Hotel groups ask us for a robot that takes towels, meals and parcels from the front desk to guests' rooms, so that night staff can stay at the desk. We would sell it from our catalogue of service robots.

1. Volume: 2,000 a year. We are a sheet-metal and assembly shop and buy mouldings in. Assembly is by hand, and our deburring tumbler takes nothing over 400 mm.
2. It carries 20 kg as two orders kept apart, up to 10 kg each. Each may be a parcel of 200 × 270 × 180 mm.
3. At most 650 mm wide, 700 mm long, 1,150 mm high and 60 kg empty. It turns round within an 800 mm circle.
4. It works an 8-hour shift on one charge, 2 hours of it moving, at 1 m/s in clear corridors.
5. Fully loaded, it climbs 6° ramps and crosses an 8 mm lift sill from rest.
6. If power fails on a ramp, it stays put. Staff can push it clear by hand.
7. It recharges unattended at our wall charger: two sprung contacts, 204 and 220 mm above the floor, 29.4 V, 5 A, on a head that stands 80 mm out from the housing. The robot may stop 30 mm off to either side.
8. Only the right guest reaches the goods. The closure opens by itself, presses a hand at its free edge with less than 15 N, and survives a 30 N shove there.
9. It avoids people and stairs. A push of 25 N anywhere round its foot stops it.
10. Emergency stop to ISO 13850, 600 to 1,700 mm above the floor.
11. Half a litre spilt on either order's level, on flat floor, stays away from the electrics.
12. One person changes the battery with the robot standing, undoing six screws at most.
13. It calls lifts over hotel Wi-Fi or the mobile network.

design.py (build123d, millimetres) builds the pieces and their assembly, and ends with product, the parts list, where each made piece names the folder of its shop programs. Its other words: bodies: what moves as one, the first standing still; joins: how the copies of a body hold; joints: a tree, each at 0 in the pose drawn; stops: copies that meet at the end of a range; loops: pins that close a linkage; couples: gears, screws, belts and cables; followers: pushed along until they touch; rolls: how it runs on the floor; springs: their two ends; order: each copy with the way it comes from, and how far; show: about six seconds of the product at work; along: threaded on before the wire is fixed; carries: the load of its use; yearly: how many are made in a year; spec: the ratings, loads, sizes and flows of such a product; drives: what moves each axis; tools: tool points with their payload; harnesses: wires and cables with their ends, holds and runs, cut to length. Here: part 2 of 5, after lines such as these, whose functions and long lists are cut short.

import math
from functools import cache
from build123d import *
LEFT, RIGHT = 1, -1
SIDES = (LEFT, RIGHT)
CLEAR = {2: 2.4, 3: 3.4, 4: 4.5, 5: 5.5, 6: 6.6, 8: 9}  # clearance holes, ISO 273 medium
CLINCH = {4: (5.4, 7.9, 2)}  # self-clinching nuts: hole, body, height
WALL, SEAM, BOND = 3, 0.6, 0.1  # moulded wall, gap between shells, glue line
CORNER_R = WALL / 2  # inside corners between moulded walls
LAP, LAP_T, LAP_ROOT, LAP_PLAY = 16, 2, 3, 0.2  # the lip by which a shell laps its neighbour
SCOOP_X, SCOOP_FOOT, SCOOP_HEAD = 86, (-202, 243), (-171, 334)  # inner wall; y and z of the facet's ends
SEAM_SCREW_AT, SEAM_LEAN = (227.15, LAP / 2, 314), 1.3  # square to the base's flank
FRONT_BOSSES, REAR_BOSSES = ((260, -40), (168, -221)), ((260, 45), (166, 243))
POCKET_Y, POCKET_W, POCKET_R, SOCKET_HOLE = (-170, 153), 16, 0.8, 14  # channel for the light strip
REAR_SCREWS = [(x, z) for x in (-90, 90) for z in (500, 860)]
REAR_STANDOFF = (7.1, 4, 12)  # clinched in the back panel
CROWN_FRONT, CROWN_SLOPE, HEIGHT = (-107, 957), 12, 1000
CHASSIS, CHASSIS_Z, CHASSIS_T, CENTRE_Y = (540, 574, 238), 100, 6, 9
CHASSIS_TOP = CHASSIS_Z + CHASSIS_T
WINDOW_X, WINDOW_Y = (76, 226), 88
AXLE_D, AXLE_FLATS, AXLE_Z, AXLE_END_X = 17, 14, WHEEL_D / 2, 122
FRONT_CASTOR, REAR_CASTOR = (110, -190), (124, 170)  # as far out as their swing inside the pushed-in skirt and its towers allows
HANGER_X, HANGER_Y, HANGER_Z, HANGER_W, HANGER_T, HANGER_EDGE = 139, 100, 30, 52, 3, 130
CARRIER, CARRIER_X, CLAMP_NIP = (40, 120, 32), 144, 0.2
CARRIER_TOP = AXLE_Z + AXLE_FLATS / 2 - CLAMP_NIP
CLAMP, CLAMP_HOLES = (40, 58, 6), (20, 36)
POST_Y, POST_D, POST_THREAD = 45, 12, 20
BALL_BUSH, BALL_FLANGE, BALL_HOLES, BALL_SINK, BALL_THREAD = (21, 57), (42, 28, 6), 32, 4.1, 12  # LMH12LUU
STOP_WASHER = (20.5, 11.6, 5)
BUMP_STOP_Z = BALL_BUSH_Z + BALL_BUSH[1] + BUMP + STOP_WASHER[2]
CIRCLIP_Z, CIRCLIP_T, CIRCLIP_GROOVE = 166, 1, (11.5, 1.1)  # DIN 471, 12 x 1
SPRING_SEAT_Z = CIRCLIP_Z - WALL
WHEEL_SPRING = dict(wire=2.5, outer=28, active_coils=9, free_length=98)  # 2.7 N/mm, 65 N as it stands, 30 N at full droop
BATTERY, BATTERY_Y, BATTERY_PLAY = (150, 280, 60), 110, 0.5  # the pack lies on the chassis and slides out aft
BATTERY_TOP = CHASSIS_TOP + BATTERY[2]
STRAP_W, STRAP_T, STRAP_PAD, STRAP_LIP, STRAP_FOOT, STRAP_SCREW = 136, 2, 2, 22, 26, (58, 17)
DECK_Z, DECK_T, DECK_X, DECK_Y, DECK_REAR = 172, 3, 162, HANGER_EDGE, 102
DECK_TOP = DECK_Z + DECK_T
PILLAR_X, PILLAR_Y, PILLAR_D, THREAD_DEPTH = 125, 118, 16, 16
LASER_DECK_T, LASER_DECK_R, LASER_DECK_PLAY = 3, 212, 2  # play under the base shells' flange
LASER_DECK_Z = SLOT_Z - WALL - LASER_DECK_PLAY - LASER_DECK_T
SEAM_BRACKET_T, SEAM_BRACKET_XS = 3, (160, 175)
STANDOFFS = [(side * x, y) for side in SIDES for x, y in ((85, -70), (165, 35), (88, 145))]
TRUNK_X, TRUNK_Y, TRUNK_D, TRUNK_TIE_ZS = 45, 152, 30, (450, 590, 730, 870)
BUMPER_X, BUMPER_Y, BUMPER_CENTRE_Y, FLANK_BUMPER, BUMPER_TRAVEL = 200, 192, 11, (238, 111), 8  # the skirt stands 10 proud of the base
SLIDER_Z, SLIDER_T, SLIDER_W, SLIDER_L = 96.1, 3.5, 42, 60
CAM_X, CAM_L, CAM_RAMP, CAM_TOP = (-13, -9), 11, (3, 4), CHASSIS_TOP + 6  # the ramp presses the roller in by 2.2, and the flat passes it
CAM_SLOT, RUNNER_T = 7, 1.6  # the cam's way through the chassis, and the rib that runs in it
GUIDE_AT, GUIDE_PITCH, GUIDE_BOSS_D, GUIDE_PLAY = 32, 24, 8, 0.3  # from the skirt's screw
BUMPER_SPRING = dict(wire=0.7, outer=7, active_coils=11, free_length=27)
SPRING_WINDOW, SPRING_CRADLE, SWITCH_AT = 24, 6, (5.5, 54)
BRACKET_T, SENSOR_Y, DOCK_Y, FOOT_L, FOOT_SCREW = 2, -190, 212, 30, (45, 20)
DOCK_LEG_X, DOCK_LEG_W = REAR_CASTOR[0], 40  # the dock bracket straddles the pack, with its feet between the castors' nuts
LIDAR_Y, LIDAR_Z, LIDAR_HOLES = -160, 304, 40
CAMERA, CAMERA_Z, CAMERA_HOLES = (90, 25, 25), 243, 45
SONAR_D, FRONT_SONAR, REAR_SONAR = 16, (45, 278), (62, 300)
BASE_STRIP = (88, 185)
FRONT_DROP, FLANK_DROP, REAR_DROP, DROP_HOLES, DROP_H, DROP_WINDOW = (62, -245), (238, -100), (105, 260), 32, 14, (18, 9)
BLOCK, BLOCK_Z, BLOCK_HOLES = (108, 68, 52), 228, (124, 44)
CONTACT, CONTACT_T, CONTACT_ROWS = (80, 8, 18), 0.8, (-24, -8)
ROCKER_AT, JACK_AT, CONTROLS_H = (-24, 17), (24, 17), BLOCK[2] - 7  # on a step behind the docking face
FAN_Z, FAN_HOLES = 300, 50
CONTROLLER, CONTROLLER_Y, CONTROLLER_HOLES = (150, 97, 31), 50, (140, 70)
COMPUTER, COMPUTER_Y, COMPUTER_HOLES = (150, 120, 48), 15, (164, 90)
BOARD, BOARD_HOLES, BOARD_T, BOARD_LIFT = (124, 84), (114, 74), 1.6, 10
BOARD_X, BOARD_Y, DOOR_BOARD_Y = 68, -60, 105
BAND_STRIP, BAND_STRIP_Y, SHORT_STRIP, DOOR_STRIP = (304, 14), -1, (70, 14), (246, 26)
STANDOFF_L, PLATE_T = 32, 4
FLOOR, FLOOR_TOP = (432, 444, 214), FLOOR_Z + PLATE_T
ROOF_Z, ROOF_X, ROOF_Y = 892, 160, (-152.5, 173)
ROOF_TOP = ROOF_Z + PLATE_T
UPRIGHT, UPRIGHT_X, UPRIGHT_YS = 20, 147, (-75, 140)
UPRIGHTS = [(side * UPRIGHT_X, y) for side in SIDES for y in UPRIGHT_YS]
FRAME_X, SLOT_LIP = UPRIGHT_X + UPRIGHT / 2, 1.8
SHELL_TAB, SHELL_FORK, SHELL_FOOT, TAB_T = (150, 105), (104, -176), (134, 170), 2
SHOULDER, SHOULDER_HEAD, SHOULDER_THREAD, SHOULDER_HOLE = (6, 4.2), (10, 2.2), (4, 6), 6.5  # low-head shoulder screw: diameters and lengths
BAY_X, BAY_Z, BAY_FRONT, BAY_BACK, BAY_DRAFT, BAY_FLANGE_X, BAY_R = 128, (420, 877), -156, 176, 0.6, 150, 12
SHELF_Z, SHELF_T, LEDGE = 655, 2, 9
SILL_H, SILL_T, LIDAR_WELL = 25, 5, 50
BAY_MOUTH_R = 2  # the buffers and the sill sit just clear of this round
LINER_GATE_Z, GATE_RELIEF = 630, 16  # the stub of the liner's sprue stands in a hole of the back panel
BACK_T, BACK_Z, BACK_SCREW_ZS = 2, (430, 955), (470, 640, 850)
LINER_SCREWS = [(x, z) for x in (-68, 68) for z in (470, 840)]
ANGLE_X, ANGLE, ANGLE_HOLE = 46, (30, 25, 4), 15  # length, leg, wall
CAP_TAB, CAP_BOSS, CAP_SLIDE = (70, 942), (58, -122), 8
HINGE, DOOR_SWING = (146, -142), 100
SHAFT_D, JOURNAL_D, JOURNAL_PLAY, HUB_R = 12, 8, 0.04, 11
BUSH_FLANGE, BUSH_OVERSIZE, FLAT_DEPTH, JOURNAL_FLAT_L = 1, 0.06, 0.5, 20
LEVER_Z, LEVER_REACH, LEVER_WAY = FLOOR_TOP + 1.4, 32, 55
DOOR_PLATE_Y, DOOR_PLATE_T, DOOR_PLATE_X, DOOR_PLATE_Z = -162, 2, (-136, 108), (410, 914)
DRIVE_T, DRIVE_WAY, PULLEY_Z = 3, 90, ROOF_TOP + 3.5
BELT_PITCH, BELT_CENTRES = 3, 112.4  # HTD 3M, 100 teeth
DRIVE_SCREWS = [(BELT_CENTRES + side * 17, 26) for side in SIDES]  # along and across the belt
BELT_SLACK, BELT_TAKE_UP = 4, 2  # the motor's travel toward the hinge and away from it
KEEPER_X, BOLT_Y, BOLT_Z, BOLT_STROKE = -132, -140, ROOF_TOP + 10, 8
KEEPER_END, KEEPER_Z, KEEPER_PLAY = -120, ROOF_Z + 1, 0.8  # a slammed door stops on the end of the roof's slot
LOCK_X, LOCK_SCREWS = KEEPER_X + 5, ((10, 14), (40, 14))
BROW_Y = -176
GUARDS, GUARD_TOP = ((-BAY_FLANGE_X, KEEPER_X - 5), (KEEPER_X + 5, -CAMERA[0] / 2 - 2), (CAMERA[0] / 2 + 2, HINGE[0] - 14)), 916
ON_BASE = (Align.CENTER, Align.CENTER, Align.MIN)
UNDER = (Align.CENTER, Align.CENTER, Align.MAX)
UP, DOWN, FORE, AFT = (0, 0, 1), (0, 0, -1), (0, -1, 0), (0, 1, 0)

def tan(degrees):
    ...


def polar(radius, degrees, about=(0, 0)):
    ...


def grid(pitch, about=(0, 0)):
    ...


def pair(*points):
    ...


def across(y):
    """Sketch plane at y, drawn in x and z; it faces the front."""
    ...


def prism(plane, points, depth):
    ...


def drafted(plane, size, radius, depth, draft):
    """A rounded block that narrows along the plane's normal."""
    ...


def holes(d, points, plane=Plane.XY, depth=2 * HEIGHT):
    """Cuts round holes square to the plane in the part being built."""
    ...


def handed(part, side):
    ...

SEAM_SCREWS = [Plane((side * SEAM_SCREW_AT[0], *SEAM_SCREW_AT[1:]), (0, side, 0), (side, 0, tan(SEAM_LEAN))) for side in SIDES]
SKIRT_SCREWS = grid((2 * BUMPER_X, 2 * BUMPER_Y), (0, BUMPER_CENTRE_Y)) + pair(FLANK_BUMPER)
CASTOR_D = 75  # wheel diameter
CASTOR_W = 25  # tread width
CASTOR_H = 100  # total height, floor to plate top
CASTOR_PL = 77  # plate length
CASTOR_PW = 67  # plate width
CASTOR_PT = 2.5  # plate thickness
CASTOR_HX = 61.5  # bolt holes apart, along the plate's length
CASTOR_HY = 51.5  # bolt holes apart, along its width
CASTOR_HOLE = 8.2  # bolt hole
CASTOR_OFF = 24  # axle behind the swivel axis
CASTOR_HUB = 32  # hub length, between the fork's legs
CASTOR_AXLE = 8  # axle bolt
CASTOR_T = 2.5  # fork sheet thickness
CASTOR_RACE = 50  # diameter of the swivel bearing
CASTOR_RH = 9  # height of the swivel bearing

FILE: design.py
def make_castor_plate():
    with BuildPart() as plate:
        with Locations((0, 0, -CASTOR_PT / 2)):
            Box(CASTOR_PL, CASTOR_PW, CASTOR_PT)
        fillet(plate.edges().filter_by(Axis.Z), 2.5 * CASTOR_PT)
        with GridLocations(CASTOR_HX, CASTOR_HY, 2, 2):
            Hole(CASTOR_HOLE / 2)
        with Locations((0, 0, -CASTOR_PT)):  # upper ball race
            Cone(0.36 * CASTOR_RACE, 0.46 * CASTOR_RACE, 0.45 * CASTOR_RH, rotation=(180, 0, 0), align=ON_BASE)
        floor = CASTOR_PT + CASTOR_RH + CASTOR_T
        with Locations((0, 0, -floor / 2 - 0.2)):  # king pin, riveted under the fork
            Cylinder(CASTOR_AXLE / 2 + 1, floor + 0.4 - CASTOR_PT)
        with Locations((0, 0, -floor - 0.2)):
            Cone(0.8 * CASTOR_AXLE + 1, 0.6 * CASTOR_AXLE, 0.3 * CASTOR_AXLE, rotation=(180, 0, 0), align=ON_BASE)
        Cylinder(0.8 * CASTOR_AXLE, CASTOR_PT, mode=Mode.SUBTRACT)  # the pin's head lies sunk in the plate
    return plate.part


def make_castor_fork():
    top, axle = -CASTOR_PT - CASTOR_RH, CASTOR_D / 2 - CASTOR_H
    with BuildPart() as fork:
        with BuildSketch(Plane.YZ):  # bent sheet: a crown and two legs
            with Locations((0, top - CASTOR_H)):
                RectangleRounded(CASTOR_HUB + 2 * CASTOR_T, 2 * CASTOR_H, 2.5 * CASTOR_T)
                RectangleRounded(CASTOR_HUB, 2 * CASTOR_H - 2 * CASTOR_T, 1.5 * CASTOR_T, mode=Mode.SUBTRACT)
        extrude(amount=2 * CASTOR_D, both=True)
        with BuildSketch(Plane.XZ):  # outline from the side
            with Locations((-CASTOR_OFF, axle)):
                Circle(1.3 * CASTOR_AXLE)
            with Locations((0, top - CASTOR_RH / 2)):
                Rectangle(CASTOR_RACE, CASTOR_RH)
            make_hull()
        extrude(amount=CASTOR_D, both=True, mode=Mode.INTERSECT)
        with Locations((0, 0, top)):  # lower ball race
            Cone(CASTOR_RACE / 2, 0.46 * CASTOR_RACE, 0.5 * CASTOR_RH, align=ON_BASE)
        with Locations((0, 0, top)):
            Cylinder(CASTOR_AXLE / 2 + 1.1, 3 * CASTOR_RH, mode=Mode.SUBTRACT)
        with Locations(Location((-CASTOR_OFF, 0, axle), (90, 0, 0))):
            Cylinder(CASTOR_AXLE / 2, CASTOR_HUB + 2 * CASTOR_T + 1.6 * CASTOR_AXLE)
        for side in (-1, 1):  # bolt head and nut
            with BuildSketch(Plane((-CASTOR_OFF, side * (CASTOR_HUB / 2 + CASTOR_T), axle), (1, 0, 0), (0, side, 0))):
                RegularPolygon(0.8 * CASTOR_AXLE, 6, major_radius=False)
            extrude(amount=0.65 * CASTOR_AXLE)
    return fork.part


def make_castor_wheel():
    with BuildPart() as wheel:
        with Locations(Location((-CASTOR_OFF, 0, CASTOR_D / 2 - CASTOR_H), (90, 0, 0))):
            Cylinder(CASTOR_D / 2, CASTOR_W)
        fillet(wheel.edges().filter_by(GeomType.CIRCLE), 0.16 * CASTOR_W)
        for side in (-1, 1):
            with Locations(Location((-CASTOR_OFF, side * CASTOR_W / 2, CASTOR_D / 2 - CASTOR_H), (90, 0, 0))):
                Cylinder(0.38 * CASTOR_D, 0.06 * CASTOR_W, mode=Mode.SUBTRACT)  # the rim lies in from the tread
                Cylinder(0.33 * CASTOR_D, 0.6 * CASTOR_W, mode=Mode.SUBTRACT)
        with Locations(Location((-CASTOR_OFF, 0, CASTOR_D / 2 - CASTOR_H), (90, 0, 0))):
            Cylinder(0.9 * CASTOR_AXLE + 2, CASTOR_HUB - 0.4)
            Cylinder(CASTOR_AXLE / 2 + 0.1, 2 * CASTOR_HUB, mode=Mode.SUBTRACT)
    return wheel.part


SWITCH_HX = -8.6  # lever's hinge along x
SWITCH_HY = 7.6  # lever's hinge above the mounting holes
SWITCH_REACH = 16  # lever's length from its hinge
SWITCH_LIFT = 12.5  # lever's slope at rest
SWITCH_TRAVEL = 10.5  # lever's swing
SWITCH_WIDE = 3.6  # lever width
SWITCH_ROLLER = 4.8  # roller diameter
SWITCH_RISE = 3.4  # roller's axis above the lever
SWITCH_L = 19.8  # case length
SWITCH_H = 10.2  # case height
SWITCH_T = 6.4  # case thickness
SWITCH_BELOW = 2.9  # mounting holes above the case's foot
SWITCH_PITCH = 9.5  # between the mounting holes
SWITCH_HOLE = 2.35  # mounting hole
SWITCH_PX = -2.5  # plunger from the middle, along x
SWITCH_PD = 2  # plunger diameter
SWITCH_TX = [-8, 0.8, 8]  # terminals along x
SWITCH_TERM_W = 3.2  # terminal width
SWITCH_TERM_L = 6.4  # terminal length
SWITCH_TERM_T = 0.5  # terminal thickness
SWITCH_EYE = 1.6  # hole in the terminal


def make_switch_case():
    top = SWITCH_H - SWITCH_BELOW
    with BuildPart() as case:
        with Locations((0, top - SWITCH_H / 2, SWITCH_T / 2)):
            Box(SWITCH_L, SWITCH_H, SWITCH_T)
        chamfer(case.edges().filter_by(Axis.Z), 0.4)
        with Locations((-SWITCH_PITCH / 2, 0, SWITCH_T / 2), (SWITCH_PITCH / 2, 0, SWITCH_T / 2)):
            Cylinder(SWITCH_HOLE / 2, SWITCH_T, mode=Mode.SUBTRACT)
        with Locations((SWITCH_PX, top - 1.4, SWITCH_T / 2)):
            Box(SWITCH_PD + 0.9, 2.8, SWITCH_PD + 0.1, mode=Mode.SUBTRACT)  # the plunger's guide
        with Locations((SWITCH_HX, SWITCH_HY, SWITCH_T / 2)):
            Cylinder(0.65, SWITCH_WIDE + 0.2, mode=Mode.SUBTRACT)  # groove for the lever's hinge
        with BuildSketch(Plane.XY.offset(SWITCH_T - 1.2)):
            with Locations((0, top - SWITCH_H / 2)):
                Rectangle(SWITCH_L, SWITCH_H)
                Rectangle(SWITCH_L - 0.4, SWITCH_H - 0.4, mode=Mode.SUBTRACT)
        extrude(amount=0.15, mode=Mode.SUBTRACT)  # joint of case and cover
    return case.part


def make_switch_lever(roller=False):
    under = (SWITCH_PX - SWITCH_HX) * tan(SWITCH_LIFT) + SWITCH_HY  # the lever's height over the plunger
    foot = SWITCH_H - SWITCH_BELOW - 1
    with BuildPart() as lever:
        with Locations(Location((SWITCH_HX, SWITCH_HY, SWITCH_T / 2), (0, 0, SWITCH_LIFT))):
            Cylinder(0.6, SWITCH_WIDE)  # rolled end, the hinge
            with Locations((SWITCH_REACH / 2, 0, 0)):
                Box(SWITCH_REACH, 0.3, SWITCH_WIDE)
            if roller:
                with Locations(*[(SWITCH_REACH, SWITCH_RISE / 2 + 0.3, side * (SWITCH_WIDE / 2 - 0.15)) for side in SIDES]):
                    Box(2, SWITCH_RISE + 0.9, 0.3)  # ears
                with Locations((SWITCH_REACH, SWITCH_RISE, 0)):
                    Cylinder(SWITCH_ROLLER / 2, SWITCH_WIDE - 0.6)
                    Cylinder(0.6, SWITCH_WIDE + 0.4)
        with Locations(Location((SWITCH_PX, (under - 0.1 + foot) / 2, SWITCH_T / 2), (90, 0, 0))):
            Cylinder(SWITCH_PD / 2, under - 0.1 - foot)  # the plunger, which follows the lever
    return lever.part


def make_switch_terminals():
    with BuildPart() as tabs:
        with Locations(*[(x, -SWITCH_BELOW - SWITCH_TERM_L / 2, SWITCH_T / 2) for x in SWITCH_TX]):
            Box(SWITCH_TERM_T, SWITCH_TERM_L, SWITCH_TERM_W)
        with Locations(*[Location((x, -SWITCH_BELOW - SWITCH_TERM_L + 2.2, SWITCH_T / 2), (0, 90, 0)) for x in SWITCH_TX]):
            Cylinder(SWITCH_EYE / 2, 2, mode=Mode.SUBTRACT)
    return tabs.part


DOOR_MOTOR_D = 28  # gearbox diameter
DOOR_MOTOR_GEAR = 33  # gearbox length, three stages
DOOR_MOTOR_CAN = 38  # motor length behind it
DOOR_MOTOR_ENCODER = 12  # encoder length behind the motor
DOOR_MOTOR_SHAFT = 6  # output shaft's diameter
DOOR_MOTOR_OUT = 16  # shaft beyond the mounting face
DOOR_MOTOR_FLAT_L = 12  # length of the flat
DOOR_MOTOR_BOSS = 16  # centring boss diameter
DOOR_MOTOR_BOSS_H = 2  # centring boss height
DOOR_MOTOR_PCD = 22  # circle of the four M3 holes
DOOR_MOTOR_DEEP = 5  # depth of their thread
MOTOR_SCREWS = [polar(DOOR_MOTOR_PCD / 2, angle) for angle in range(45, 360, 90)]


def make_door_gearbox():
    with BuildPart() as gearbox:
        Cylinder(DOOR_MOTOR_D / 2, DOOR_MOTOR_GEAR, align=UNDER)
        Cylinder(DOOR_MOTOR_BOSS / 2 - 0.02, DOOR_MOTOR_BOSS_H, align=ON_BASE)
        chamfer(gearbox.edges().group_by(Axis.Z)[-1], 0.3)
        holes(DOOR_MOTOR_SHAFT + 0.1, [(0, 0)], depth=DOOR_MOTOR_GEAR)
        holes(3, MOTOR_SCREWS, depth=2 * DOOR_MOTOR_DEEP)
    return gearbox.part


def make_door_motor():
    with BuildPart() as motor:
        with Locations((0, 0, -DOOR_MOTOR_GEAR)):
            Cylinder(DOOR_MOTOR_D / 2 - 0.15, DOOR_MOTOR_CAN, align=UNDER)
    return motor.part


def make_motor_encoder():
    with BuildPart() as encoder:
        with Locations((0, 0, -DOOR_MOTOR_GEAR - DOOR_MOTOR_CAN)):
            Cylinder(DOOR_MOTOR_D / 2, DOOR_MOTOR_ENCODER, align=UNDER)
        fillet(encoder.edges().group_by(Axis.Z)[0], 1.5)
    return encoder.part


def make_motor_shaft():
    with BuildPart() as shaft:
        Cylinder(DOOR_MOTOR_SHAFT / 2, 2 * DOOR_MOTOR_OUT)
        chamfer(shaft.edges().filter_by(GeomType.CIRCLE), 0.4)
        with Locations((DOOR_MOTOR_SHAFT - FLAT_DEPTH, 0, DOOR_MOTOR_OUT)):
            Box(DOOR_MOTOR_SHAFT, DOOR_MOTOR_SHAFT, DOOR_MOTOR_FLAT_L, align=UNDER, mode=Mode.SUBTRACT)
    return shaft.part


BELT_LAND, BELT_BACK, BELT_W = 0.38, 0.8, 9  # HTD 3M, from the pitch line
GROOVE_DEPTH, GROOVE_MOUTH, GROOVE_FLOOR, GROOVE_R = 1.28, 2, 1.84, 0.88  # HTD 3M
PULLEY_FACE, PULLEY_FLANGE_T, PULLEY_HUB_L = 10.3, 1.2, 7.5
PULLEY_W = PULLEY_FACE + 2 * PULLEY_FLANGE_T
PULLEY_BUSH = (14, 12, 10)  # ISO 3547: outside, bore, length
MOTOR_PULLEY = dict(teeth=20, flange=23, hub=14, bore=DOOR_MOTOR_SHAFT, screw=3, screw_length=4)
DOOR_PULLEY = dict(teeth=30, flange=32, bore=PULLEY_BUSH[0])
SET_SCREW_PLANES = [Plane((0, 0, PULLEY_HUB_L / 2), z_dir=way) for way in ((1, 0, 0), AFT)]


def pitch_radius(sizes):
    return sizes["teeth"] * BELT_PITCH / (2 * math.pi)


def toothed_wheel(sizes):
    tip = pitch_radius(sizes) - BELT_LAND
    with BuildSketch() as groove:
        Polygon((0.3, GROOVE_MOUTH / 2), (-GROOVE_DEPTH, GROOVE_FLOOR / 2), (-GROOVE_DEPTH, -GROOVE_FLOOR / 2), (0.3, -GROOVE_MOUTH / 2), align=None)
        fillet(groove.vertices().sort_by(Axis.X)[:2], GROOVE_R)
    with BuildPart() as wheel:
        with Locations((0, 0, 0), (0, 0, PULLEY_FLANGE_T + PULLEY_FACE)):
            Cylinder(sizes["flange"] / 2, PULLEY_FLANGE_T, align=ON_BASE)
        with BuildSketch(Plane.XY.offset(PULLEY_FLANGE_T)):
            Circle(tip)
            with PolarLocations(tip, sizes["teeth"]):
                add(groove.sketch, mode=Mode.SUBTRACT)
        extrude(amount=PULLEY_FACE)
        holes(sizes["bore"], [(0, 0)])
    return wheel.part


def set_screw_holes(sizes):
    with Locations(*SET_SCREW_PLANES):
        Cylinder(sizes["screw"] / 2, sizes["hub"], align=ON_BASE, mode=Mode.SUBTRACT)


def make_motor_pulley():
    with BuildPart() as pulley:
        add(sleeve(MOTOR_PULLEY["hub"], MOTOR_PULLEY["bore"], PULLEY_HUB_L))
        with Locations((0, 0, PULLEY_HUB_L)):
            add(toothed_wheel(MOTOR_PULLEY))
        set_screw_holes(MOTOR_PULLEY)
    return pulley.part


def make_door_pulley():
    with BuildPart() as pulley:
        add(toothed_wheel(DOOR_PULLEY))
        chamfer(pulley.edges().filter_by(GeomType.CIRCLE).filter_by(lambda edge: math.isclose(edge.radius, DOOR_PULLEY["bore"] / 2)), 0.5)
    return pulley.part


def make_pulley_bush():  # sold oversize, and drawn as it sits pressed in its H7 seat
    with BuildPart() as bush:
        add(sleeve(*PULLEY_BUSH))
        chamfer(bush.edges().filter_by(GeomType.CIRCLE), 0.3)
    return bush.part


def set_screw(sizes):  # ISO 4026
    d, length = sizes["screw"], sizes["screw_length"]
    with BuildPart() as piece:
        Cylinder(d / 2, length, align=UNDER)
        chamfer(piece.edges().group_by(Axis.Z)[0], 0.12 * d)
        with BuildSketch():
            RegularPolygon(d / 4, 6, major_radius=False)
        extrude(amount=-0.39 * length, mode=Mode.SUBTRACT)
    return piece.part


def set_screw_places(place, sizes):
    """The first bears on the shaft's flat, the second on its round."""
    return [place * plane.offset(sizes["bore"] / 2 - depth + sizes["screw_length"]).location for plane, depth in zip(SET_SCREW_PLANES, (FLAT_DEPTH, 0))]


SPEAKER_D = 50  # outside diameter
SPEAKER_H = 16  # depth over all
SPEAKER_RIM = 3  # width of the gasket on the rim
SPEAKER_RIM_H = 1  # gasket thickness
SPEAKER_TRAY = 8  # basket depth, rim to floor
SPEAKER_FLOOR = 39  # diameter of the basket's floor
SPEAKER_CUP = 25  # magnet cup diameter
SPEAKER_VENT = 5  # vents in the floor


def make_speaker_basket():
    a, b, g = SPEAKER_D / 2 - SPEAKER_RIM - 0.8, SPEAKER_FLOOR / 2, -SPEAKER_RIM_H
    with BuildPart() as basket:
        with BuildSketch(Plane.XZ):  # 0.5 mm sheet, pressed to a tray with a flat rim
            with BuildLine():
                Polyline((0, -SPEAKER_TRAY), (b, -SPEAKER_TRAY), (a, g), (SPEAKER_D / 2, g), (SPEAKER_D / 2, g - 0.5),
                         (a + 0.5, g - 0.5), (b + 0.4, -SPEAKER_TRAY - 0.5), (0, -SPEAKER_TRAY - 0.5), close=True)
            make_face()
        revolve(axis=Axis.Z)
        with PolarLocations((SPEAKER_CUP + SPEAKER_FLOOR) / 4, 6):
            Cylinder(SPEAKER_VENT / 2, 100, mode=Mode.SUBTRACT)
        with Locations((0, 0, -SPEAKER_H)):
            Cylinder(SPEAKER_CUP / 2, SPEAKER_H - SPEAKER_TRAY, align=ON_BASE)  # the magnet in its cup
        fillet(basket.edges().group_by(Axis.Z)[0], 0.5)
    return basket.part


def make_speaker_cone():
    a, g, c = SPEAKER_D / 2 - SPEAKER_RIM, -SPEAKER_RIM_H, SPEAKER_CUP * 0.36
    roll, low = 0.07 * SPEAKER_D, -SPEAKER_TRAY + 0.6
    with BuildPart() as cone:
        with BuildSketch(Plane.XZ):  # rim, roll, cone and dome: one curve drawn twice, 0.25 mm apart
            with BuildLine():
                for up in (0, 0.25):
                    Line((a - 0.02, g + up), (a - 0.8, g + up))
                    ThreePointArc((a - 0.8, g + up), (a - 0.8 - roll / 2, g + up + 0.1 * roll), (a - 0.8 - roll, g + up))
                    Line((a - 0.8 - roll, g + up), (c, low + up))
                    ThreePointArc((c, low + up), (c / 2, low + up + 0.19 * c), (0, low + up + 0.25 * c))
                Line((a - 0.02, g), (a - 0.02, g + 0.25))
                Line((0, low + 0.25 * c), (0, low + 0.25 * c + 0.25))
            make_face()
        revolve(axis=Axis.Z)
    return cone.part


def make_speaker_gasket():
    with BuildPart() as gasket:
        Cylinder(SPEAKER_D / 2, SPEAKER_RIM_H, align=UNDER)
        Cylinder(SPEAKER_D / 2 - SPEAKER_RIM, SPEAKER_RIM_H, align=UNDER, mode=Mode.SUBTRACT)
    return gasket.part


def make_speaker_terminals():
    wide = (SPEAKER_FLOOR - SPEAKER_CUP) / 2 - 0.6
    with BuildPart() as terminals:
        with Locations((0, -(SPEAKER_FLOOR + SPEAKER_CUP) / 4, -SPEAKER_TRAY - 0.5)):
            Box(SPEAKER_CUP * 0.38, wide, 0.6, align=UNDER)
        with Locations(*[(side * SPEAKER_CUP * 0.1, -(SPEAKER_FLOOR + SPEAKER_CUP) / 4, -SPEAKER_TRAY - 1.1) for side in SIDES]):
            Cylinder(min(wide, SPEAKER_CUP * 0.2) * 0.4, 0.2, align=UNDER)  # solder
    return terminals.part


STOP_D = 22  # threaded body in the hole
STOP_COLLAR = 29.5  # collar diameter
STOP_COLLAR_H = 11  # collar height
STOP_HEAD = 40  # mushroom head diameter
STOP_HEAD_H = 19  # head height
STOP_RISE = 39  # head's top above the panel
STOP_TRAVEL = 5  # travel to the latch
STOP_PANEL = 2  # panel thickness that it is drawn for
STOP_MAX_PANEL = 5  # thickest panel
STOP_NUT = 29  # fixing ring diameter
STOP_NUT_H = 6  # fixing ring height
STOP_DEEP = 47  # depth behind the panel's front
STOP_BLOCK_W = 10  # width of one contact block
STOP_BLOCK_L = 38  # length of the contact blocks
STOP_BLOCKS = 2  # contact blocks side by side
STOP_SCREW = 5.5  # head of a terminal screw, turned from behind


def make_stop_body():
    with BuildPart() as body:
        Cylinder(STOP_COLLAR / 2, STOP_COLLAR_H, align=ON_BASE)
        fillet(body.edges().group_by(Axis.Z)[-1], 1.2)
        Cylinder(STOP_D / 2, STOP_MAX_PANEL + STOP_NUT_H + 2, rotation=(180, 0, 0), align=ON_BASE)
        with Locations((0, 0, STOP_COLLAR_H)):
            Cylinder(0.41 * STOP_D + 0.15, 2 * STOP_TRAVEL + 2, mode=Mode.SUBTRACT)  # the head's stem slides here
    return body.part


def make_stop_head():
    with BuildPart() as head:
        with Locations((0, 0, STOP_RISE - STOP_HEAD_H / 2)):
            Cylinder(STOP_HEAD / 2, STOP_HEAD_H)
        fillet(head.edges().group_by(Axis.Z)[-1], 0.5 * STOP_HEAD_H)
        fillet(head.edges().group_by(Axis.Z)[0], 1.5)
        with Locations((0, 0, STOP_COLLAR_H - 0.8)):
            Cylinder(0.41 * STOP_D, STOP_RISE - STOP_COLLAR_H - 2, align=ON_BASE)
        with BuildSketch(Plane.XY.offset(STOP_RISE)):  # arrows that show the way to turn
            for a in (0, 120, 240):
                SlotArc(CenterArc((0, 0), 0.19 * STOP_HEAD, a, 60), 0.035 * STOP_HEAD)
                with Locations(Location(polar(0.19 * STOP_HEAD, a), a + 30)):
                    RegularPolygon(0.07 * STOP_HEAD, 3)
        extrude(amount=-0.7, mode=Mode.SUBTRACT)
    return head.part


def make_stop_nut():
    with BuildPart() as nut:
        with Locations((0, 0, -STOP_PANEL - STOP_NUT_H / 2)):
            Cylinder(STOP_NUT / 2, STOP_NUT_H)
            with PolarLocations(STOP_NUT / 2, 12):
                Cylinder(0.05 * STOP_NUT, STOP_NUT_H, mode=Mode.SUBTRACT)
            Cylinder(STOP_D / 2, STOP_NUT_H, mode=Mode.SUBTRACT)
    return nut.part


def make_stop_contacts():
    top = -STOP_MAX_PANEL - STOP_NUT_H - 2
    with BuildPart() as contacts:
        with Locations((0, 0, top - 3)):
            Box(STOP_COLLAR, STOP_COLLAR, 6)  # coupling on the body's end
        fillet(contacts.edges().filter_by(Axis.Z), 2)
        with Locations((0, 0, (top - 6 - STOP_DEEP) / 2)):
            with GridLocations(STOP_BLOCK_W, 0, STOP_BLOCKS, 1):
                Box(STOP_BLOCK_W - 0.3, STOP_BLOCK_L, STOP_DEEP + top - 6)
        with GridLocations(STOP_BLOCK_W, STOP_BLOCK_L, STOP_BLOCKS, 2):
            with Locations((0, 0, 8 - STOP_DEEP)):
                Box(4.5, 12, 4.5, mode=Mode.SUBTRACT)  # the wire goes in at the block's end
        with GridLocations(STOP_BLOCK_W, STOP_BLOCK_L - 10, STOP_BLOCKS, 2):
            with Locations((0, 0, -STOP_DEEP)):
                Cylinder(STOP_SCREW / 2 + 0.5, 6, mode=Mode.SUBTRACT)
            with Locations((0, 0, 2.2 - STOP_DEEP)):
                Cylinder(STOP_SCREW / 2, 2.4)  # terminal screw, sunk
            with Locations((0, 0, 1 - STOP_DEEP)):
                Box(STOP_SCREW, 1, 1.6, mode=Mode.SUBTRACT)
    return contacts.part


RELEASE_BARREL = 16  # barrel thread, major diameter
RELEASE_HEAD = 18  # head diameter, and the nut across its flats
RELEASE_HEAD_H = 2  # head height
RELEASE_BUTTON = 12  # button diameter
RELEASE_TRAVEL = 2.5  # button travel
RELEASE_THREAD_L = 15  # threaded length behind the panel's front
RELEASE_DEPTH = 26  # depth behind the panel's front, without the tabs
RELEASE_TAB_PITCH = 4  # between its three tabs
RELEASE_TAB_L = 7  # tab length
RELEASE_PANEL = 2  # panel thickness for which the nut is drawn


def make_release_body():
    with BuildPart() as body:
        Cylinder(RELEASE_HEAD / 2, RELEASE_HEAD_H, align=ON_BASE)
        chamfer(body.edges().sort_by(Axis.Z)[-1], 0.8)
        Cylinder(RELEASE_BARREL / 2, RELEASE_THREAD_L, align=UNDER)
        Cylinder(RELEASE_BARREL / 2 - 1, RELEASE_DEPTH, align=UNDER)  # plastic switch block
        with Locations((0, 0, -RELEASE_DEPTH)), GridLocations(RELEASE_TAB_PITCH, 0, 3, 1):
            Box(0.5, 2.8, RELEASE_TAB_L, align=UNDER)
        with Locations((0, 0, RELEASE_HEAD_H)):
            Cylinder(RELEASE_BUTTON / 2 + 0.1, 2.5 + RELEASE_TRAVEL, align=UNDER, mode=Mode.SUBTRACT)
    return body.part


def make_release_button():
    with BuildPart() as button:
        with Locations((0, 0, RELEASE_HEAD_H - 2.5)):
            Cylinder(RELEASE_BUTTON / 2, 2.8, align=ON_BASE)
        fillet(button.edges().sort_by(Axis.Z)[-1], 0.25)
    return button.part


def make_release_nut():
    with BuildPart() as nut:
        with BuildSketch(Plane.XY.offset(-RELEASE_PANEL)):
            RegularPolygon(RELEASE_HEAD / 2, 6, major_radius=False)
            Circle(RELEASE_BARREL / 2 + 0.04, mode=Mode.SUBTRACT)
        extrude(amount=-3)
    return nut.part


# ======== Chassis ========
def folded(plane, points, thickness, width):
    """A strip along a centre line, bent to an inside radius of one thickness."""
    with BuildPart() as strip:
        with BuildSketch(plane):
            with BuildLine():
                FilletPolyline(*points, radius=1.5 * thickness)
            trace(line_width=thickness)
        extrude(amount=width / 2, both=True)
    return strip.part


def through(sketch, plane=Plane.XY, depth=2 * HEIGHT, mode=Mode.SUBTRACT):
    """Cuts a sketch through the part being built."""
    extrude(plane * sketch, amount=depth / 2, both=True, mode=mode)


CASTORS = pair(FRONT_CASTOR, REAR_CASTOR)
CASTOR_BOLTS = [point for at in CASTORS for point in grid((CASTOR_HX, CASTOR_HY), at)]
POSTS = grid((2 * CARRIER_X, 2 * POST_Y))
PILLARS = grid((2 * PILLAR_X, 2 * PILLAR_Y))
STRAPS = [Location((0, BATTERY_Y + way * (BATTERY[1] / 2 + BATTERY_PLAY), CHASSIS_TOP), (0, 0, 90 - 90 * way)) for way in (-1, 1)]  # y points away from the pack
SHELL_STUDS = pair(*FRONT_BOSSES) + pair(*REAR_BOSSES)
BUMPERS = [Location(at, turn) for at, turn in zip(SKIRT_SCREWS, (0, 180, 0, 180, 90, -90))]  # y points inward
GUIDE_SCREWS = pair((GUIDE_PITCH / 2, GUIDE_AT))
SWITCH_PLACE = Location((*SWITCH_AT, CHASSIS_TOP), (0, 0, 90))
SWITCH_SCREWS = pair((SWITCH_PITCH / 2, 0))
SENSOR_FEET = pair((FOOT_SCREW[0], SENSOR_Y + FOOT_SCREW[1]))
DOCK_FEET = pair((DOCK_LEG_X, DOCK_Y - FOOT_SCREW[1]))
DOCK_NUTS = grid(BLOCK_HOLES, (0, BLOCK_Z)) + grid((FAN_HOLES, FAN_HOLES), (0, FAN_Z))
DROPS = [Pos(at) for at in pair(FRONT_DROP)] + [Location(at, 90) for at in pair(FLANK_DROP)] + [Pos(at) for at in pair(REAR_DROP)]  # clear of all wheels
DECK_STANDOFFS = [point for side in SIDES for point in grid(BOARD_HOLES, (side * BOARD_X, BOARD_Y))]
ROOF_STANDOFFS = grid(BOARD_HOLES, (0, DOOR_BOARD_Y))
STANDOFF_HOLE = 4.2


def plan(place, points):
    return [tuple((place * Pos(*point)).position)[:2] for point in points]


DROP_SCREWS = [point for place in DROPS for point in plan(place, pair((DROP_HOLES / 2, 0)))]
STRAP_SCREWS = [point for place in STRAPS for point in plan(place, pair(STRAP_SCREW))]
SEAM_BRACKET_SCREWS = pair(*[(x, SEAM_SCREW_AT[1]) for x in SEAM_BRACKET_XS])

def make_chassis():
    head_room = BUMPER_TRAVEL + SHOULDER_HEAD[0] / 2 + 1
    with BuildPart() as plate:
        with BuildSketch():
            with Locations((0, CENTRE_Y)):
                RectangleRounded(*CHASSIS)
            with Locations(*pair((sum(WINDOW_X) / 2, 0))):
                RectangleRounded(WINDOW_X[1] - WINDOW_X[0], 2 * WINDOW_Y, 14, mode=Mode.SUBTRACT)
            with Locations(*BUMPERS):
                with Locations((0, head_room)):  # for the head of the skirt's screw
                    RectangleRounded(2 * head_room, 4 * head_room, 5, align=(Align.CENTER, Align.MAX), mode=Mode.SUBTRACT)
                with Locations((0, GUIDE_AT)):
                    Rectangle(SPRING_CRADLE, SPRING_WINDOW, mode=Mode.SUBTRACT)
                with Locations((sum(CAM_X) / 2, SLIDER_L - CAM_L / 2)):
                    RectangleRounded(CAM_SLOT, CAM_L + 2 * BUMPER_TRAVEL + 2, 1.5, mode=Mode.SUBTRACT)
            for x, y in SHELL_STUDS:  # forks that the base shells' studs slide into
                out, way = math.copysign(1, x), math.copysign(1, y)
                with Locations((x, y + way * 50)):
                    SlotCenterToCenter(100, SHOULDER_HOLE + 1, rotation=90, mode=Mode.SUBTRACT)
                with Locations((x + out * 10, y + way * 58)):
                    Rectangle(20, 100, mode=Mode.SUBTRACT)
            with Locations(*DROPS):
                SlotOverall(*DROP_WINDOW, mode=Mode.SUBTRACT)
        extrude(amount=CHASSIS_T)
        holes(CLEAR[6], PILLARS)
        holes(CLEAR[8], CASTOR_BOLTS)
        holes(4, STRAP_SCREWS + SENSOR_FEET + DOCK_FEET)
        holes(4, [point for place in BUMPERS for point in plan(place, GUIDE_SCREWS)])
        holes(3, DROP_SCREWS)
        holes(2, [point for place in BUMPERS for point in plan(place * SWITCH_PLACE, SWITCH_SCREWS)])
    return plate.part


def make_post_hanger():
    """A U that hangs under the chassis."""
    wall, floor, flange = HANGER_Y + HANGER_T / 2, HANGER_Z + HANGER_T / 2, CHASSIS_Z - HANGER_T / 2
    with BuildPart() as hanger:
        add(folded(Plane.YZ, [(-HANGER_EDGE, flange), (-wall, flange), (-wall, floor), (wall, floor), (wall, flange), (HANGER_EDGE, flange)], HANGER_T, HANGER_W))
        holes(CLEAR[6], [(x - HANGER_X, y) for x, y in POSTS + PILLARS if x > 0])
    return hanger.part


def make_battery_strap():
    """Takes one end of the pack between its cheeks and under its padded lip; two screws free the rear one."""
    wall, top, cheek = STRAP_T / 2, BATTERY[2] + STRAP_PAD + STRAP_T / 2, (BATTERY[0] + STRAP_T) / 2 + BATTERY_PLAY
    with BuildPart() as strap:
        add(folded(Plane.YZ, [(STRAP_FOOT, STRAP_T / 2), (wall, STRAP_T / 2), (wall, top), (-STRAP_LIP, top)], STRAP_T, STRAP_W))
        add(folded(Plane.XY.offset(top / 2), [(-cheek, -STRAP_LIP / 2), (-cheek, wall), (cheek, wall), (cheek, -STRAP_LIP / 2)], STRAP_T, BATTERY[2] / 2))
        holes(CLEAR[4], pair(STRAP_SCREW))
    return strap.part


def make_battery_pad():
    with BuildPart() as pad:
        with BuildSketch():
            RectangleRounded(STRAP_W - 4, STRAP_LIP - 8, 3)
        extrude(amount=-1.5 * STRAP_PAD)  # squeezed by a third
    return pad.part


def make_carrier():
    with BuildPart() as carrier:
        Box(*CARRIER, align=UNDER)
        Box(CARRIER[0], AXLE_D + 0.1, AXLE_FLATS - CLAMP_NIP, align=UNDER, mode=Mode.SUBTRACT)
        holes(BALL_BUSH[0], [(0, -POST_Y), (0, POST_Y)])  # H7 for the ball bushes
        chamfer(carrier.edges().filter_by(GeomType.CIRCLE), 0.5)
        holes(6, grid(CLAMP_HOLES), depth=2 * THREAD_DEPTH)
        holes(4, grid((BALL_HOLES, 2 * POST_Y)), Plane.XY.offset(-CARRIER[2]), 2 * BALL_THREAD)
    return carrier.part


def make_axle_clamp():
    with BuildPart() as clamp:
        with BuildSketch():
            RectangleRounded(*CLAMP[:2], 4)
        extrude(amount=CLAMP[2])
        holes(CLEAR[6], grid(CLAMP_HOLES))
    return clamp.part


def turned(steps, lead_in=0.5):
    """A stepped round piece from (diameter, length) rows, chamfered at both ends."""
    with BuildPart() as piece:
        z = 0
        for d, length in steps:
            with Locations((0, 0, z)):
                Cylinder(d / 2, length, align=ON_BASE)
            z += length
        ends = piece.edges().filter_by(GeomType.CIRCLE).sort_by(Axis.Z)
        chamfer([ends[0], ends[-1]], lead_in)
    return piece.part


def tapped_bar(steps, depth=THREAD_DEPTH):
    with BuildPart() as bar:
        add(turned(steps))
        for z in (0, sum(length for _, length in steps)):
            holes(6, [(0, 0)], Plane.XY.offset(z), 2 * depth)
    return bar.part


POST_Z = HANGER_Z + HANGER_T
POST_STEPS = ((POST_D, DECK_Z - POST_Z),)
LOWER_PILLAR_STEPS = ((PILLAR_D, DECK_Z - CHASSIS_TOP),)
UPPER_PILLAR_STEPS = ((PILLAR_D, LASER_DECK_Z - DECK_TOP),)


def make_post():
    """Ground shaft, h6. Its screws have play in hanger and deck, so the carrier's bushes set the pair's pitch while they are tightened."""
    with BuildPart() as post:
        add(tapped_bar(POST_STEPS, POST_THREAD))
        with BuildSketch(Plane.XY.offset(CIRCLIP_Z + CIRCLIP_T - POST_Z)):
            Circle(POST_D)
            Circle(CIRCLIP_GROOVE[0] / 2, mode=Mode.SUBTRACT)
        extrude(amount=-CIRCLIP_GROOVE[1], mode=Mode.SUBTRACT)
    return post.part


def make_spring_cap():
    """Hangs under the post's circlip: its cup keeps the spring captive, and its stem carries the bump stop."""
    bore, cup, length = POST_D / 2 + 0.15, WHEEL_SPRING["outer"] / 2 + 0.3, CIRCLIP_Z - BUMP_STOP_Z
    less = length * tan(0.55)
    return revolved((bore, 0), (cup + 2, 0), (cup + 1.8, 2 * WALL), (cup + 0.2, 2 * WALL), (cup, WALL), (bore + WALL, WALL),
                    (bore + WALL - less, length), (bore + less, length))


def make_lower_pillar():
    return tapped_bar(LOWER_PILLAR_STEPS)


def make_upper_pillar():
    return tapped_bar(UPPER_PILLAR_STEPS)


def sleeve(outer, inner, length):
    with BuildPart() as tube:
        Cylinder(outer / 2, length, align=ON_BASE)
        holes(inner, [(0, 0)])
    return tube.part


def make_stop_washer():
    return sleeve(*STOP_WASHER)


def make_wheel_spring():
    return sleeve(WHEEL_SPRING["outer"], WHEEL_SPRING["outer"] - 2 * WHEEL_SPRING["wire"], SPRING_SEAT_Z - CARRIER_TOP)


def make_bumper_spring():
    return sleeve(BUMPER_SPRING["outer"], BUMPER_SPRING["outer"] - 2 * BUMPER_SPRING["wire"], SPRING_WINDOW)


def make_bumper_slider():
    """Follows the skirt along its own length, and lets the skirt's screw slide across it."""
    (back, face), (rise, run) = CAM_X, CAM_RAMP
    with BuildPart() as slider:
        with BuildSketch() as outline:
            half = [(15, -8), (SLIDER_W / 2, 18), (SLIDER_W / 2, GUIDE_AT + 14), (18, SLIDER_L + 0.5)]
            Polygon(*half, *[(-x, y) for x, y in half[::-1]], align=None)
            fillet(outline.vertices(), 5)
            SlotOverall(SHOULDER[0] + 2 * BUMPER_TRAVEL, SHOULDER[0] + GUIDE_PLAY, mode=Mode.SUBTRACT)
            with Locations(*GUIDE_SCREWS):
                SlotOverall(GUIDE_BOSS_D + 2 * BUMPER_TRAVEL, GUIDE_BOSS_D + 2 * GUIDE_PLAY, rotation=90, mode=Mode.SUBTRACT)
            with Locations((0, GUIDE_AT)):
                Rectangle(BUMPER_SPRING["outer"] + 0.6, SPRING_WINDOW, mode=Mode.SUBTRACT)
        extrude(amount=SLIDER_T)
        with BuildSketch(Plane.XY.offset(SLIDER_T)):
            Polygon((back, SLIDER_L - CAM_L), (face, SLIDER_L - CAM_L), (face, SLIDER_L - run), (face - rise, SLIDER_L), (back, SLIDER_L), align=None)
        extrude(amount=CAM_TOP - SLIDER_Z - SLIDER_T, taper=0.6)
        with BuildSketch(Plane.XY.offset(SLIDER_T)):  # the runner keeps the slider straight against the roller's push
            with Locations((sum(CAM_X) / 2, SLIDER_L - CAM_L / 2)):
                SlotOverall(CAM_SLOT - 2 * GUIDE_PLAY, RUNNER_T)
        extrude(amount=CHASSIS_T / 2, taper=0.6)
    return slider.part


GUIDE_Z = SLIDER_Z - GUIDE_PLAY - WALL


def make_bumper_guide():
    with BuildPart() as guide:
        with BuildSketch():
            RectangleRounded(SLIDER_W - 4, SPRING_WINDOW + 10, 5)
            Rectangle(SPRING_CRADLE, SPRING_WINDOW, mode=Mode.SUBTRACT)
        extrude(amount=WALL)
        with Locations(*pair((GUIDE_PITCH / 2, 0))):
            Cylinder(GUIDE_BOSS_D / 2, CHASSIS_Z - GUIDE_Z, align=ON_BASE)
        holes(CLEAR[4], pair((GUIDE_PITCH / 2, 0)))
    return guide.part


TIE_SLOT, TIE_BAR = (10, 4), 7
FRONT_TIE_XS, SIDE_TIE_YS, MOTOR_TIE_X, LANES = (45, 0), (-95, 85), 78, ((92, 15), (114, 15), (144, 0))


def lane(at, turn=90):
    """Two slots with a bar between them, for a cable tie."""
    return [Location(at, turn) * Pos(0, side * 6) for side in SIDES]


def make_deck():
    with BuildPart() as deck:
        with BuildSketch() as face:
            Rectangle(2 * DECK_X, 2 * DECK_Y)
            with Locations((0, DECK_Y)):
                Rectangle(2 * (PILLAR_X - 14), 2 * (DECK_Y - DECK_REAR), mode=Mode.SUBTRACT)
            fillet(face.vertices(), 8)
            with Locations(*[Pos(x, TIE_BAR - DECK_Y) for x in FRONT_TIE_XS], *[Pos(at) for at in pair((MOTOR_TIE_X, DECK_REAR - TIE_BAR))],
                           *[Location(at, 90) for at in pair(*[(DECK_X - TIE_BAR, y) for y in SIDE_TIE_YS])],
                           *[slot for at in pair(*LANES) for slot in lane(at)]):
                SlotOverall(*TIE_SLOT, mode=Mode.SUBTRACT)
        extrude(amount=DECK_T)
        holes(CLEAR[6], POSTS + PILLARS)
        holes(3, grid(CONTROLLER_HOLES, (0, CONTROLLER_Y)))
        holes(10, pair(*grid(CLAMP_HOLES, (CARRIER_X, 0))))  # way for the key to the axle clamps
        holes(STANDOFF_HOLE, DECK_STANDOFFS)
    return deck.part


def make_laser_deck():
    with BuildPart() as deck:
        with BuildSketch():
            Circle(LASER_DECK_R)
            with Locations(*pair((SCOOP_X + 42, SCOOP_HEAD[0] - 40))):  # room for the scoops
                RectangleRounded(100, 100, 4, mode=Mode.SUBTRACT)
            with Locations((0, LIDAR_Y)):
                RectangleRounded(53, 53, 4, mode=Mode.SUBTRACT)
            with Locations((0, DOCK_Y)):  # clears the dock bracket
                Rectangle(2 * LASER_DECK_R, 8, mode=Mode.SUBTRACT)
        extrude(amount=LASER_DECK_T)
        holes(CLEAR[6], PILLARS + STANDOFFS)
        holes(CLEAR[4], grid(COMPUTER_HOLES, (0, COMPUTER_Y)) + SEAM_BRACKET_SCREWS)
        holes(TRUNK_D, pair((TRUNK_X, TRUNK_Y)))
    return deck.part


def make_seam_bracket():
    """Hangs under the laser deck and takes the screw that goes through both base shells at the top of their seam."""
    seat = SEAM_SCREWS[0].offset(-WALL - LAP_PLAY - LAP_T - 0.25 - SEAM_BRACKET_T / 2)
    (x, y, z), top = seat.origin, LASER_DECK_Z - SEAM_BRACKET_T / 2
    leg = [(x - rise * tan(SEAM_LEAN), z + rise) for rise in (top - z, -7)]
    with BuildPart() as bracket:
        add(folded(Plane.XZ, [(SEAM_BRACKET_XS[0] - 8, top), *leg], SEAM_BRACKET_T, LAP))
        holes(4, [(at, 0) for at in SEAM_BRACKET_XS])
        holes(4, [(-y, 0)], seat, 2 * SEAM_BRACKET_T)
    return bracket.part


def make_sensor_bracket():
    y, foot, shelf = SENSOR_Y - BRACKET_T / 2, CHASSIS_TOP + BRACKET_T / 2, LIDAR_Z - BRACKET_T / 2
    with BuildPart() as bracket:
        add(folded(Plane.YZ, [(SENSOR_Y + FOOT_L, foot), (y, foot), (y, shelf), (LIDAR_Y + 27, shelf)], BRACKET_T, 124))
        with BuildSketch(across(SENSOR_Y)), Locations((0, BASE_STRIP[1])):  # wings for the light strips
            RectangleRounded(2 * BASE_STRIP[0] + 24, SHORT_STRIP[0] + 4, 4)
        extrude(amount=BRACKET_T)
        holes(SONAR_D, pair(FRONT_SONAR), Plane.XZ)
        holes(SOCKET_HOLE, pair(BASE_STRIP), Plane.XZ)
        holes(18, [(0, CAMERA_Z)], Plane.XZ)
        holes(CLEAR[3], pair((CAMERA_HOLES / 2, CAMERA_Z)), Plane.XZ)
        holes(CLEAR[3], grid((LIDAR_HOLES, LIDAR_HOLES), (0, LIDAR_Y)), Plane.XY.offset(LIDAR_Z), 10)
        holes(CLEAR[4], SENSOR_FEET, Plane.XY.offset(CHASSIS_TOP), 10)
        holes(12, SENSOR_FEET, Plane.XY.offset(LIDAR_Z), 10)  # way for the driver
    return bracket.part


def make_dock_bracket():
    y, foot = DOCK_Y - BRACKET_T / 2, CHASSIS_TOP + BRACKET_T / 2
    inner, outer, ankle, gate = DOCK_LEG_X - DOCK_LEG_W / 2, DOCK_LEG_X + DOCK_LEG_W / 2, CHASSIS_TOP + 8, BATTERY_TOP + 8
    with BuildPart() as bracket:
        with BuildSketch(across(DOCK_Y)) as wall:
            half = [(BATTERY[0] / 2 + 7, gate), (inner, gate - 26), (inner, ankle), (outer, ankle), (outer, gate), (76, BLOCK_Z + 22), (76, FAN_Z + 33)]
            Polygon(*half, *[(-x, z) for x, z in half[::-1]], align=None)
            fillet([corner for corner in wall.vertices() if corner.Y > ankle + 1], 6)
        extrude(amount=BRACKET_T)
        add([folded(Plane.YZ.offset(side * DOCK_LEG_X), [(DOCK_Y - FOOT_L, foot), (y, foot), (y, ankle + FOOT_L)], BRACKET_T, DOCK_LEG_W) for side in SIDES])
        with BuildSketch(across(DOCK_Y)), Locations((0, BLOCK_Z)):
            RectangleRounded(BLOCK[0] - 8, BLOCK[1] - 6, 6)
        extrude(amount=BRACKET_T, mode=Mode.SUBTRACT)
        holes(SONAR_D, pair(REAR_SONAR), Plane.XZ)
        holes(55, [(0, FAN_Z)], Plane.XZ)
        holes(CLINCH[4][0], DOCK_NUTS, Plane.XZ)
        holes(CLEAR[4], DOCK_FEET)
    return bracket.part


BLOCK_WALL, CONTACT_RIB = 2.5, 1.2


def block_body(inset):
    step = prism(Plane.YZ.offset(-BLOCK[0]), [(1 - inset, BLOCK[2] + 1 - inset), (3 - inset, CONTROLS_H - inset), (BLOCK[1], CONTROLS_H - inset),
                                              (BLOCK[1], BLOCK[2] + 1 - inset)], 2 * BLOCK[0])
    with BuildPart() as body:
        add(drafted(Plane.XY, (BLOCK[0] - 2 * inset, BLOCK[1] - 2 * inset), 8 - inset, BLOCK[2] - inset, 1))
        add(step, mode=Mode.SUBTRACT)
        fillet(body.edges().filter_by(Axis.X).filter_by_position(Axis.Y, -5, 5), BLOCK_WALL)
        fillet(body.faces().sort_by(Axis.Z)[-1].edges().sort_by(Axis.Y)[0], BLOCK_WALL / 2)  # runs on all round the rim
    return body.part


def make_contact_block():
    with BuildPart() as block:
        add(block_body(0))
        add(drafted(Plane.XY, (BLOCK_HOLES[0] + 12, BLOCK[1] + 4), 6, WALL, 2))
        fillet(block.faces().filter_by(Plane.XY).sort_by(Axis.Z)[1].inner_wires().edges(), BLOCK_WALL / 2)
        add(block_body(BLOCK_WALL), mode=Mode.SUBTRACT)
        with BuildSketch(Plane.XY.offset(BLOCK[2])), Locations(*[(0, y) for y in CONTACT_ROWS]):
            Rectangle(CONTACT[0] - 6, CONTACT[1] - 4)
        extrude(amount=CONTACT_RIB)
        with Locations(*[(x, y, BLOCK[2]) for x, y in pair(*[((CONTACT[0] - CONTACT_T) / 2, y) for y in CONTACT_ROWS])]):
            Box(CONTACT_T + 0.4, CONTACT[1] + 0.4, 2 * WALL, mode=Mode.SUBTRACT)
        holes(CLEAR[4], grid(BLOCK_HOLES))
        holes(20, [ROCKER_AT])
        holes(16, [JACK_AT])
    return block.part


def make_contact_bar():
    x = (CONTACT[0] - CONTACT_T) / 2
    with BuildPart() as bar:
        add(folded(Plane.XZ, [(-x, -CONTACT[2]), (-x, CONTACT_T / 2), (x, CONTACT_T / 2), (x, -CONTACT[2])], CONTACT_T, CONTACT[1]))
        with Locations(*[(0, side * (6.3 + 2) / 2, -CONTACT[2]) for side in SIDES]):  # the legs end in 6.3 x 0.8 tabs, DIN 46244
            Box(2 * CONTACT[0], 2, 16, mode=Mode.SUBTRACT)
    return bar.part


# ======== Upper frame and bay ========
ANGLE_Y = BAY_FRONT + WALL
DRIVE_PLACE = Location((*HINGE, 0), (0, 0, DRIVE_WAY))
SHUT_PRESS, SHUT_REACH = 9, 14  # the shut door's keeper presses its switch lever by this angle, this far from the lever's hinge
SHUT_PLACE = Location((KEEPER_X - DOOR_PLATE_T / 2 + SWITCH_HX + SHUT_REACH,
                       KEEPER_END + SWITCH_HY + SHUT_REACH * tan(SWITCH_LIFT - SHUT_PRESS) + 0.15, ROOF_TOP), (0, 0, 180))
SHUT_LEVER_PLACE = SHUT_PLACE * Location((SWITCH_HX, SWITCH_HY), -SHUT_PRESS) * Pos(-SWITCH_HX, -SWITCH_HY)
DOOR_STOP = plan(Location(HINGE, LEVER_WAY + DOOR_SWING), [(LEVER_REACH, HUB_R + 5)])  # the head of an M6 cap screw
LOCK_PLACE = Pos(LOCK_X, BOLT_Y, ROOF_TOP)
BROW_SCREWS = pair((CAMERA_HOLES / 2, BROW_Y + CAMERA[1] / 2))
RISER, RISER_TIE_X, RISER_Y, LOCK_LANE, MOTOR_LANE = (26, 34), 122, 68, (-90, -60), (104, 52)  # where the wiring passes the roof and lies on it


def make_floor_plate():
    with BuildPart() as floor:
        with BuildSketch():
            with Locations((0, CENTRE_Y)):
                RectangleRounded(*FLOOR)
        extrude(amount=PLATE_T)
        holes(CLEAR[6], STANDOFFS + DOOR_STOP)
        holes(CLEAR[5], UPRIGHTS)
        holes(TRUNK_D, pair((TRUNK_X, TRUNK_Y)))
        holes(LIDAR_WELL, [(0, LIDAR_Y)])
        holes(JOURNAL_D + 2, [HINGE])  # H7 for the bush
        holes(4, pair((ANGLE_X, ANGLE_Y + ANGLE_HOLE), SHELL_FORK, SHELL_FOOT))
    return floor.part


def make_roof_plate():
    with BuildPart() as roof:
        with BuildSketch() as face:
            with Locations((0, sum(ROOF_Y) / 2)):
                Rectangle(2 * ROOF_X, ROOF_Y[1] - ROOF_Y[0])
            fillet(face.vertices().group_by(Axis.Y)[-1], 40)
            fillet(face.vertices().group_by(Axis.Y)[0], 13)
            with Locations((0, ROOF_Y[0])):  # tongue under the brow camera
                RectangleRounded(CAMERA[0], 35, 4)
            with Locations(*pair((ROOF_X, RISER_Y))):
                RectangleRounded(2 * RISER[0], RISER[1], 4, mode=Mode.SUBTRACT)
            with Locations(*[slot for at in (*pair((RISER_TIE_X, RISER_Y)), MOTOR_LANE) for slot in lane(at, 0)], *lane(LOCK_LANE)):
                SlotOverall(*TIE_SLOT, mode=Mode.SUBTRACT)
            with Locations((ROOF_X, HINGE[1] + BELT_CENTRES + (BELT_TAKE_UP - BELT_SLACK) / 2)):  # the door motor hangs beside the bay
                RectangleRounded(2 * (ROOF_X - HINGE[0]) + DOOR_MOTOR_D + 2, DOOR_MOTOR_D + BELT_SLACK + BELT_TAKE_UP + 1, 12, mode=Mode.SUBTRACT)
            with Locations((KEEPER_X, ROOF_Y[0])):
                RectangleRounded(8, 2 * (KEEPER_END + KEEPER_PLAY - ROOF_Y[0]), 2, mode=Mode.SUBTRACT)
            with Locations(*pair(CAP_BOSS)):  # keyholes for the cap's studs
                with Locations((0, CAP_SLIDE / 2)):
                    SlotCenterToCenter(CAP_SLIDE, SHOULDER_HOLE + 1, rotation=90, mode=Mode.SUBTRACT)
                with Locations((0, CAP_SLIDE)):
                    Circle(SHOULDER_HEAD[0] / 2 + 1, mode=Mode.SUBTRACT)
        extrude(amount=PLATE_T)
        holes(CLEAR[5], UPRIGHTS)
        holes(CLEAR[3], BROW_SCREWS)
        holes(STANDOFF_HOLE, ROOF_STANDOFFS)
        holes(JOURNAL_D + 2, [HINGE])  # H7 for the bush
        holes(4, pair(SHELL_TAB) + plan(DRIVE_PLACE, DRIVE_SCREWS))
        holes(3, plan(LOCK_PLACE, LOCK_SCREWS))
        holes(2, plan(SHUT_PLACE, SWITCH_SCREWS))
    return roof.part


def upright_section():
    """20 x 20 profile with four 6 mm slots."""
    edge, lip = UPRIGHT / 2, UPRIGHT / 2 - SLOT_LIP
    half = [(edge - 0.8, edge), (3.1, edge), (3.1, lip), (5.5, lip), (5.5, 6.6), (2.4, 3.5)]
    side = half + [(-x, y) for x, y in half[::-1]]
    return [(x * c - y * s, x * s + y * c) for c, s in ((1, 0), (0, 1), (-1, 0), (0, -1)) for x, y in side]


UPRIGHT_L, UPRIGHT_BORE, UPRIGHT_THREAD = ROOF_Z - FLOOR_TOP, 4.2, 14


def make_upright():
    with BuildPart() as upright:
        add(prism(Plane.XY, upright_section(), UPRIGHT_L))
        holes(UPRIGHT_BORE, [(0, 0)])
        for z in (0, UPRIGHT_L):
            holes(5, [(0, 0)], Plane.XY.offset(z), 2 * UPRIGHT_THREAD)
    return upright.part


def make_back_panel():
    x, y = UPRIGHT_X - (UPRIGHT + BACK_T) / 2, BAY_BACK + BACK_T / 2
    low, high, leg = BACK_Z[0], ROOF_Z - 7, UPRIGHT_YS[1] - 12
    with BuildPart() as panel:
        add(folded(Plane.XY.offset((low + high) / 2), [(-x, leg), (-x, y), (x, y), (x, leg)], BACK_T, high - low))
        with BuildSketch(across(BAY_BACK)), Locations(*pair((CAP_TAB[0] + 10, high))):  # ears for the cap
            RectangleRounded(40, 2 * (BACK_Z[1] - high), 6)
        extrude(amount=-BACK_T)
        holes(CLINCH[4][0], LINER_SCREWS + pair(CAP_TAB), Plane.XZ)
        holes(REAR_STANDOFF[0], REAR_SCREWS, Plane.XZ)
        holes(GATE_RELIEF, [(0, LINER_GATE_Z)], Plane.XZ)
        holes(CLEAR[4], [(UPRIGHT_YS[1], z) for z in BACK_SCREW_ZS], Plane.YZ)
    return panel.part


BAY_MOUTH = Plane((0, BAY_FRONT, sum(BAY_Z) / 2), x_dir=(1, 0, 0), z_dir=AFT)
BAY_SIZE = (2 * BAY_X, BAY_Z[1] - BAY_Z[0])


def bay_body(grow):
    with BuildPart() as body:
        add(drafted(BAY_MOUTH, [size + 2 * grow for size in BAY_SIZE], BAY_R + grow, BAY_BACK - BAY_FRONT - WALL + grow, BAY_DRAFT))
        fillet(body.faces().sort_by(Axis.Y)[-1].edges(), CORNER_R + grow)
    return body.part


def make_liner():
    low, high, arm = BAY_Z[0] - 7, BAY_Z[1] + 6, ANGLE_X + 18
    with BuildPart() as liner:
        add(bay_body(WALL))
        with BuildSketch(across(BAY_FRONT)):  # the flange stands on the floor, and is cut away for the laser and both arms
            Polygon((-BAY_FLANGE_X, FLOOR_TOP), (arm, FLOOR_TOP), (arm, low), (BAY_FLANGE_X, low), (BAY_FLANGE_X, high), (arm, high),
                    (arm, ROOF_Z - 1), (-BAY_FLANGE_X, ROOF_Z - 1), align=None)
            with Locations((0, FLOOR_TOP)):
                Rectangle(LIDAR_WELL + 10, 14, mode=Mode.SUBTRACT)
            for left, right in GUARDS:  # keep fingers from the belt and the bolt
                Polygon((left, ROOF_Z - 2), (min(right, arm), ROOF_Z - 2), (min(right, arm + 2), ROOF_Z + 2.5), (right, ROOF_Z + 3), (right, GUARD_TOP), (left, GUARD_TOP), align=None)
        extrude(amount=-WALL)
        add(bay_body(0), mode=Mode.SUBTRACT)
        for y, radius in ((BAY_FRONT, BAY_MOUTH_R), (BAY_FRONT + WALL, CORNER_R)):
            fillet(liner.faces().filter_by_position(Axis.Y, y - 0.1, y + 0.1)[0].inner_wires().edges(), radius)
        start, end = BAY_FRONT + 16, BAY_BACK - 1
        less = (end - start) * tan(BAY_DRAFT)
        ledge = prism(Plane.XY.offset(SHELF_Z), [(BAY_X - LEDGE, start), (BAY_X + 1, start), (BAY_X + 1 - less, end), (BAY_X - LEDGE - less, end)], -2.2)
        add([ledge, handed(ledge, RIGHT)])
        holes(CLEAR[4], LINER_SCREWS + pair((ANGLE_X, FLOOR_TOP + ANGLE_HOLE)), Plane.XZ)
    return liner.part


def make_bay_sill():
    """Bonded across the liner's mouth, it makes the floor a sump for what misses the trays: 1.9 litres empty, 0.55 round the largest parcel."""
    with BuildPart() as sill:
        with BuildSketch():
            RectangleRounded(2 * (BAY_X - BOND), 4 * SILL_H, BAY_R - BOND, align=(Align.CENTER, Align.MIN))
            Rectangle(2 * BAY_X, 2 * (SILL_H - BOND), mode=Mode.INTERSECT)
        extrude(amount=SILL_T)
    return sill.part


def make_bay_angle():
    length, leg, wall = ANGLE
    with BuildPart() as angle:
        add(prism(Plane.YZ.offset(-length / 2), [(0, 0), (leg, 0), (leg, wall), (wall, wall), (wall, leg), (0, leg)], length))
        holes(CLEAR[4], [(0, ANGLE_HOLE)])
        holes(4, [(0, ANGLE_HOLE)], Plane.XZ)
    return angle.part


def make_shelf():
    edge, start = BAY_X - 1.5, BAY_FRONT + 16
    with BuildPart() as shelf:
        add(folded(Plane.YZ, [(BAY_FRONT + 8, -16), (BAY_FRONT + 8, SHELF_T / 2), (BAY_BACK - WALL - 2, SHELF_T / 2)], SHELF_T, 2 * edge))
        wedge = prism(Plane.XY, [(edge, start), (edge, BAY_BACK), (edge - (BAY_BACK - start) * tan(BAY_DRAFT), BAY_BACK)], SHELF_T)
        add([wedge, handed(wedge, RIGHT)], mode=Mode.SUBTRACT)  # the edges follow the liner's draft
    return shelf.part
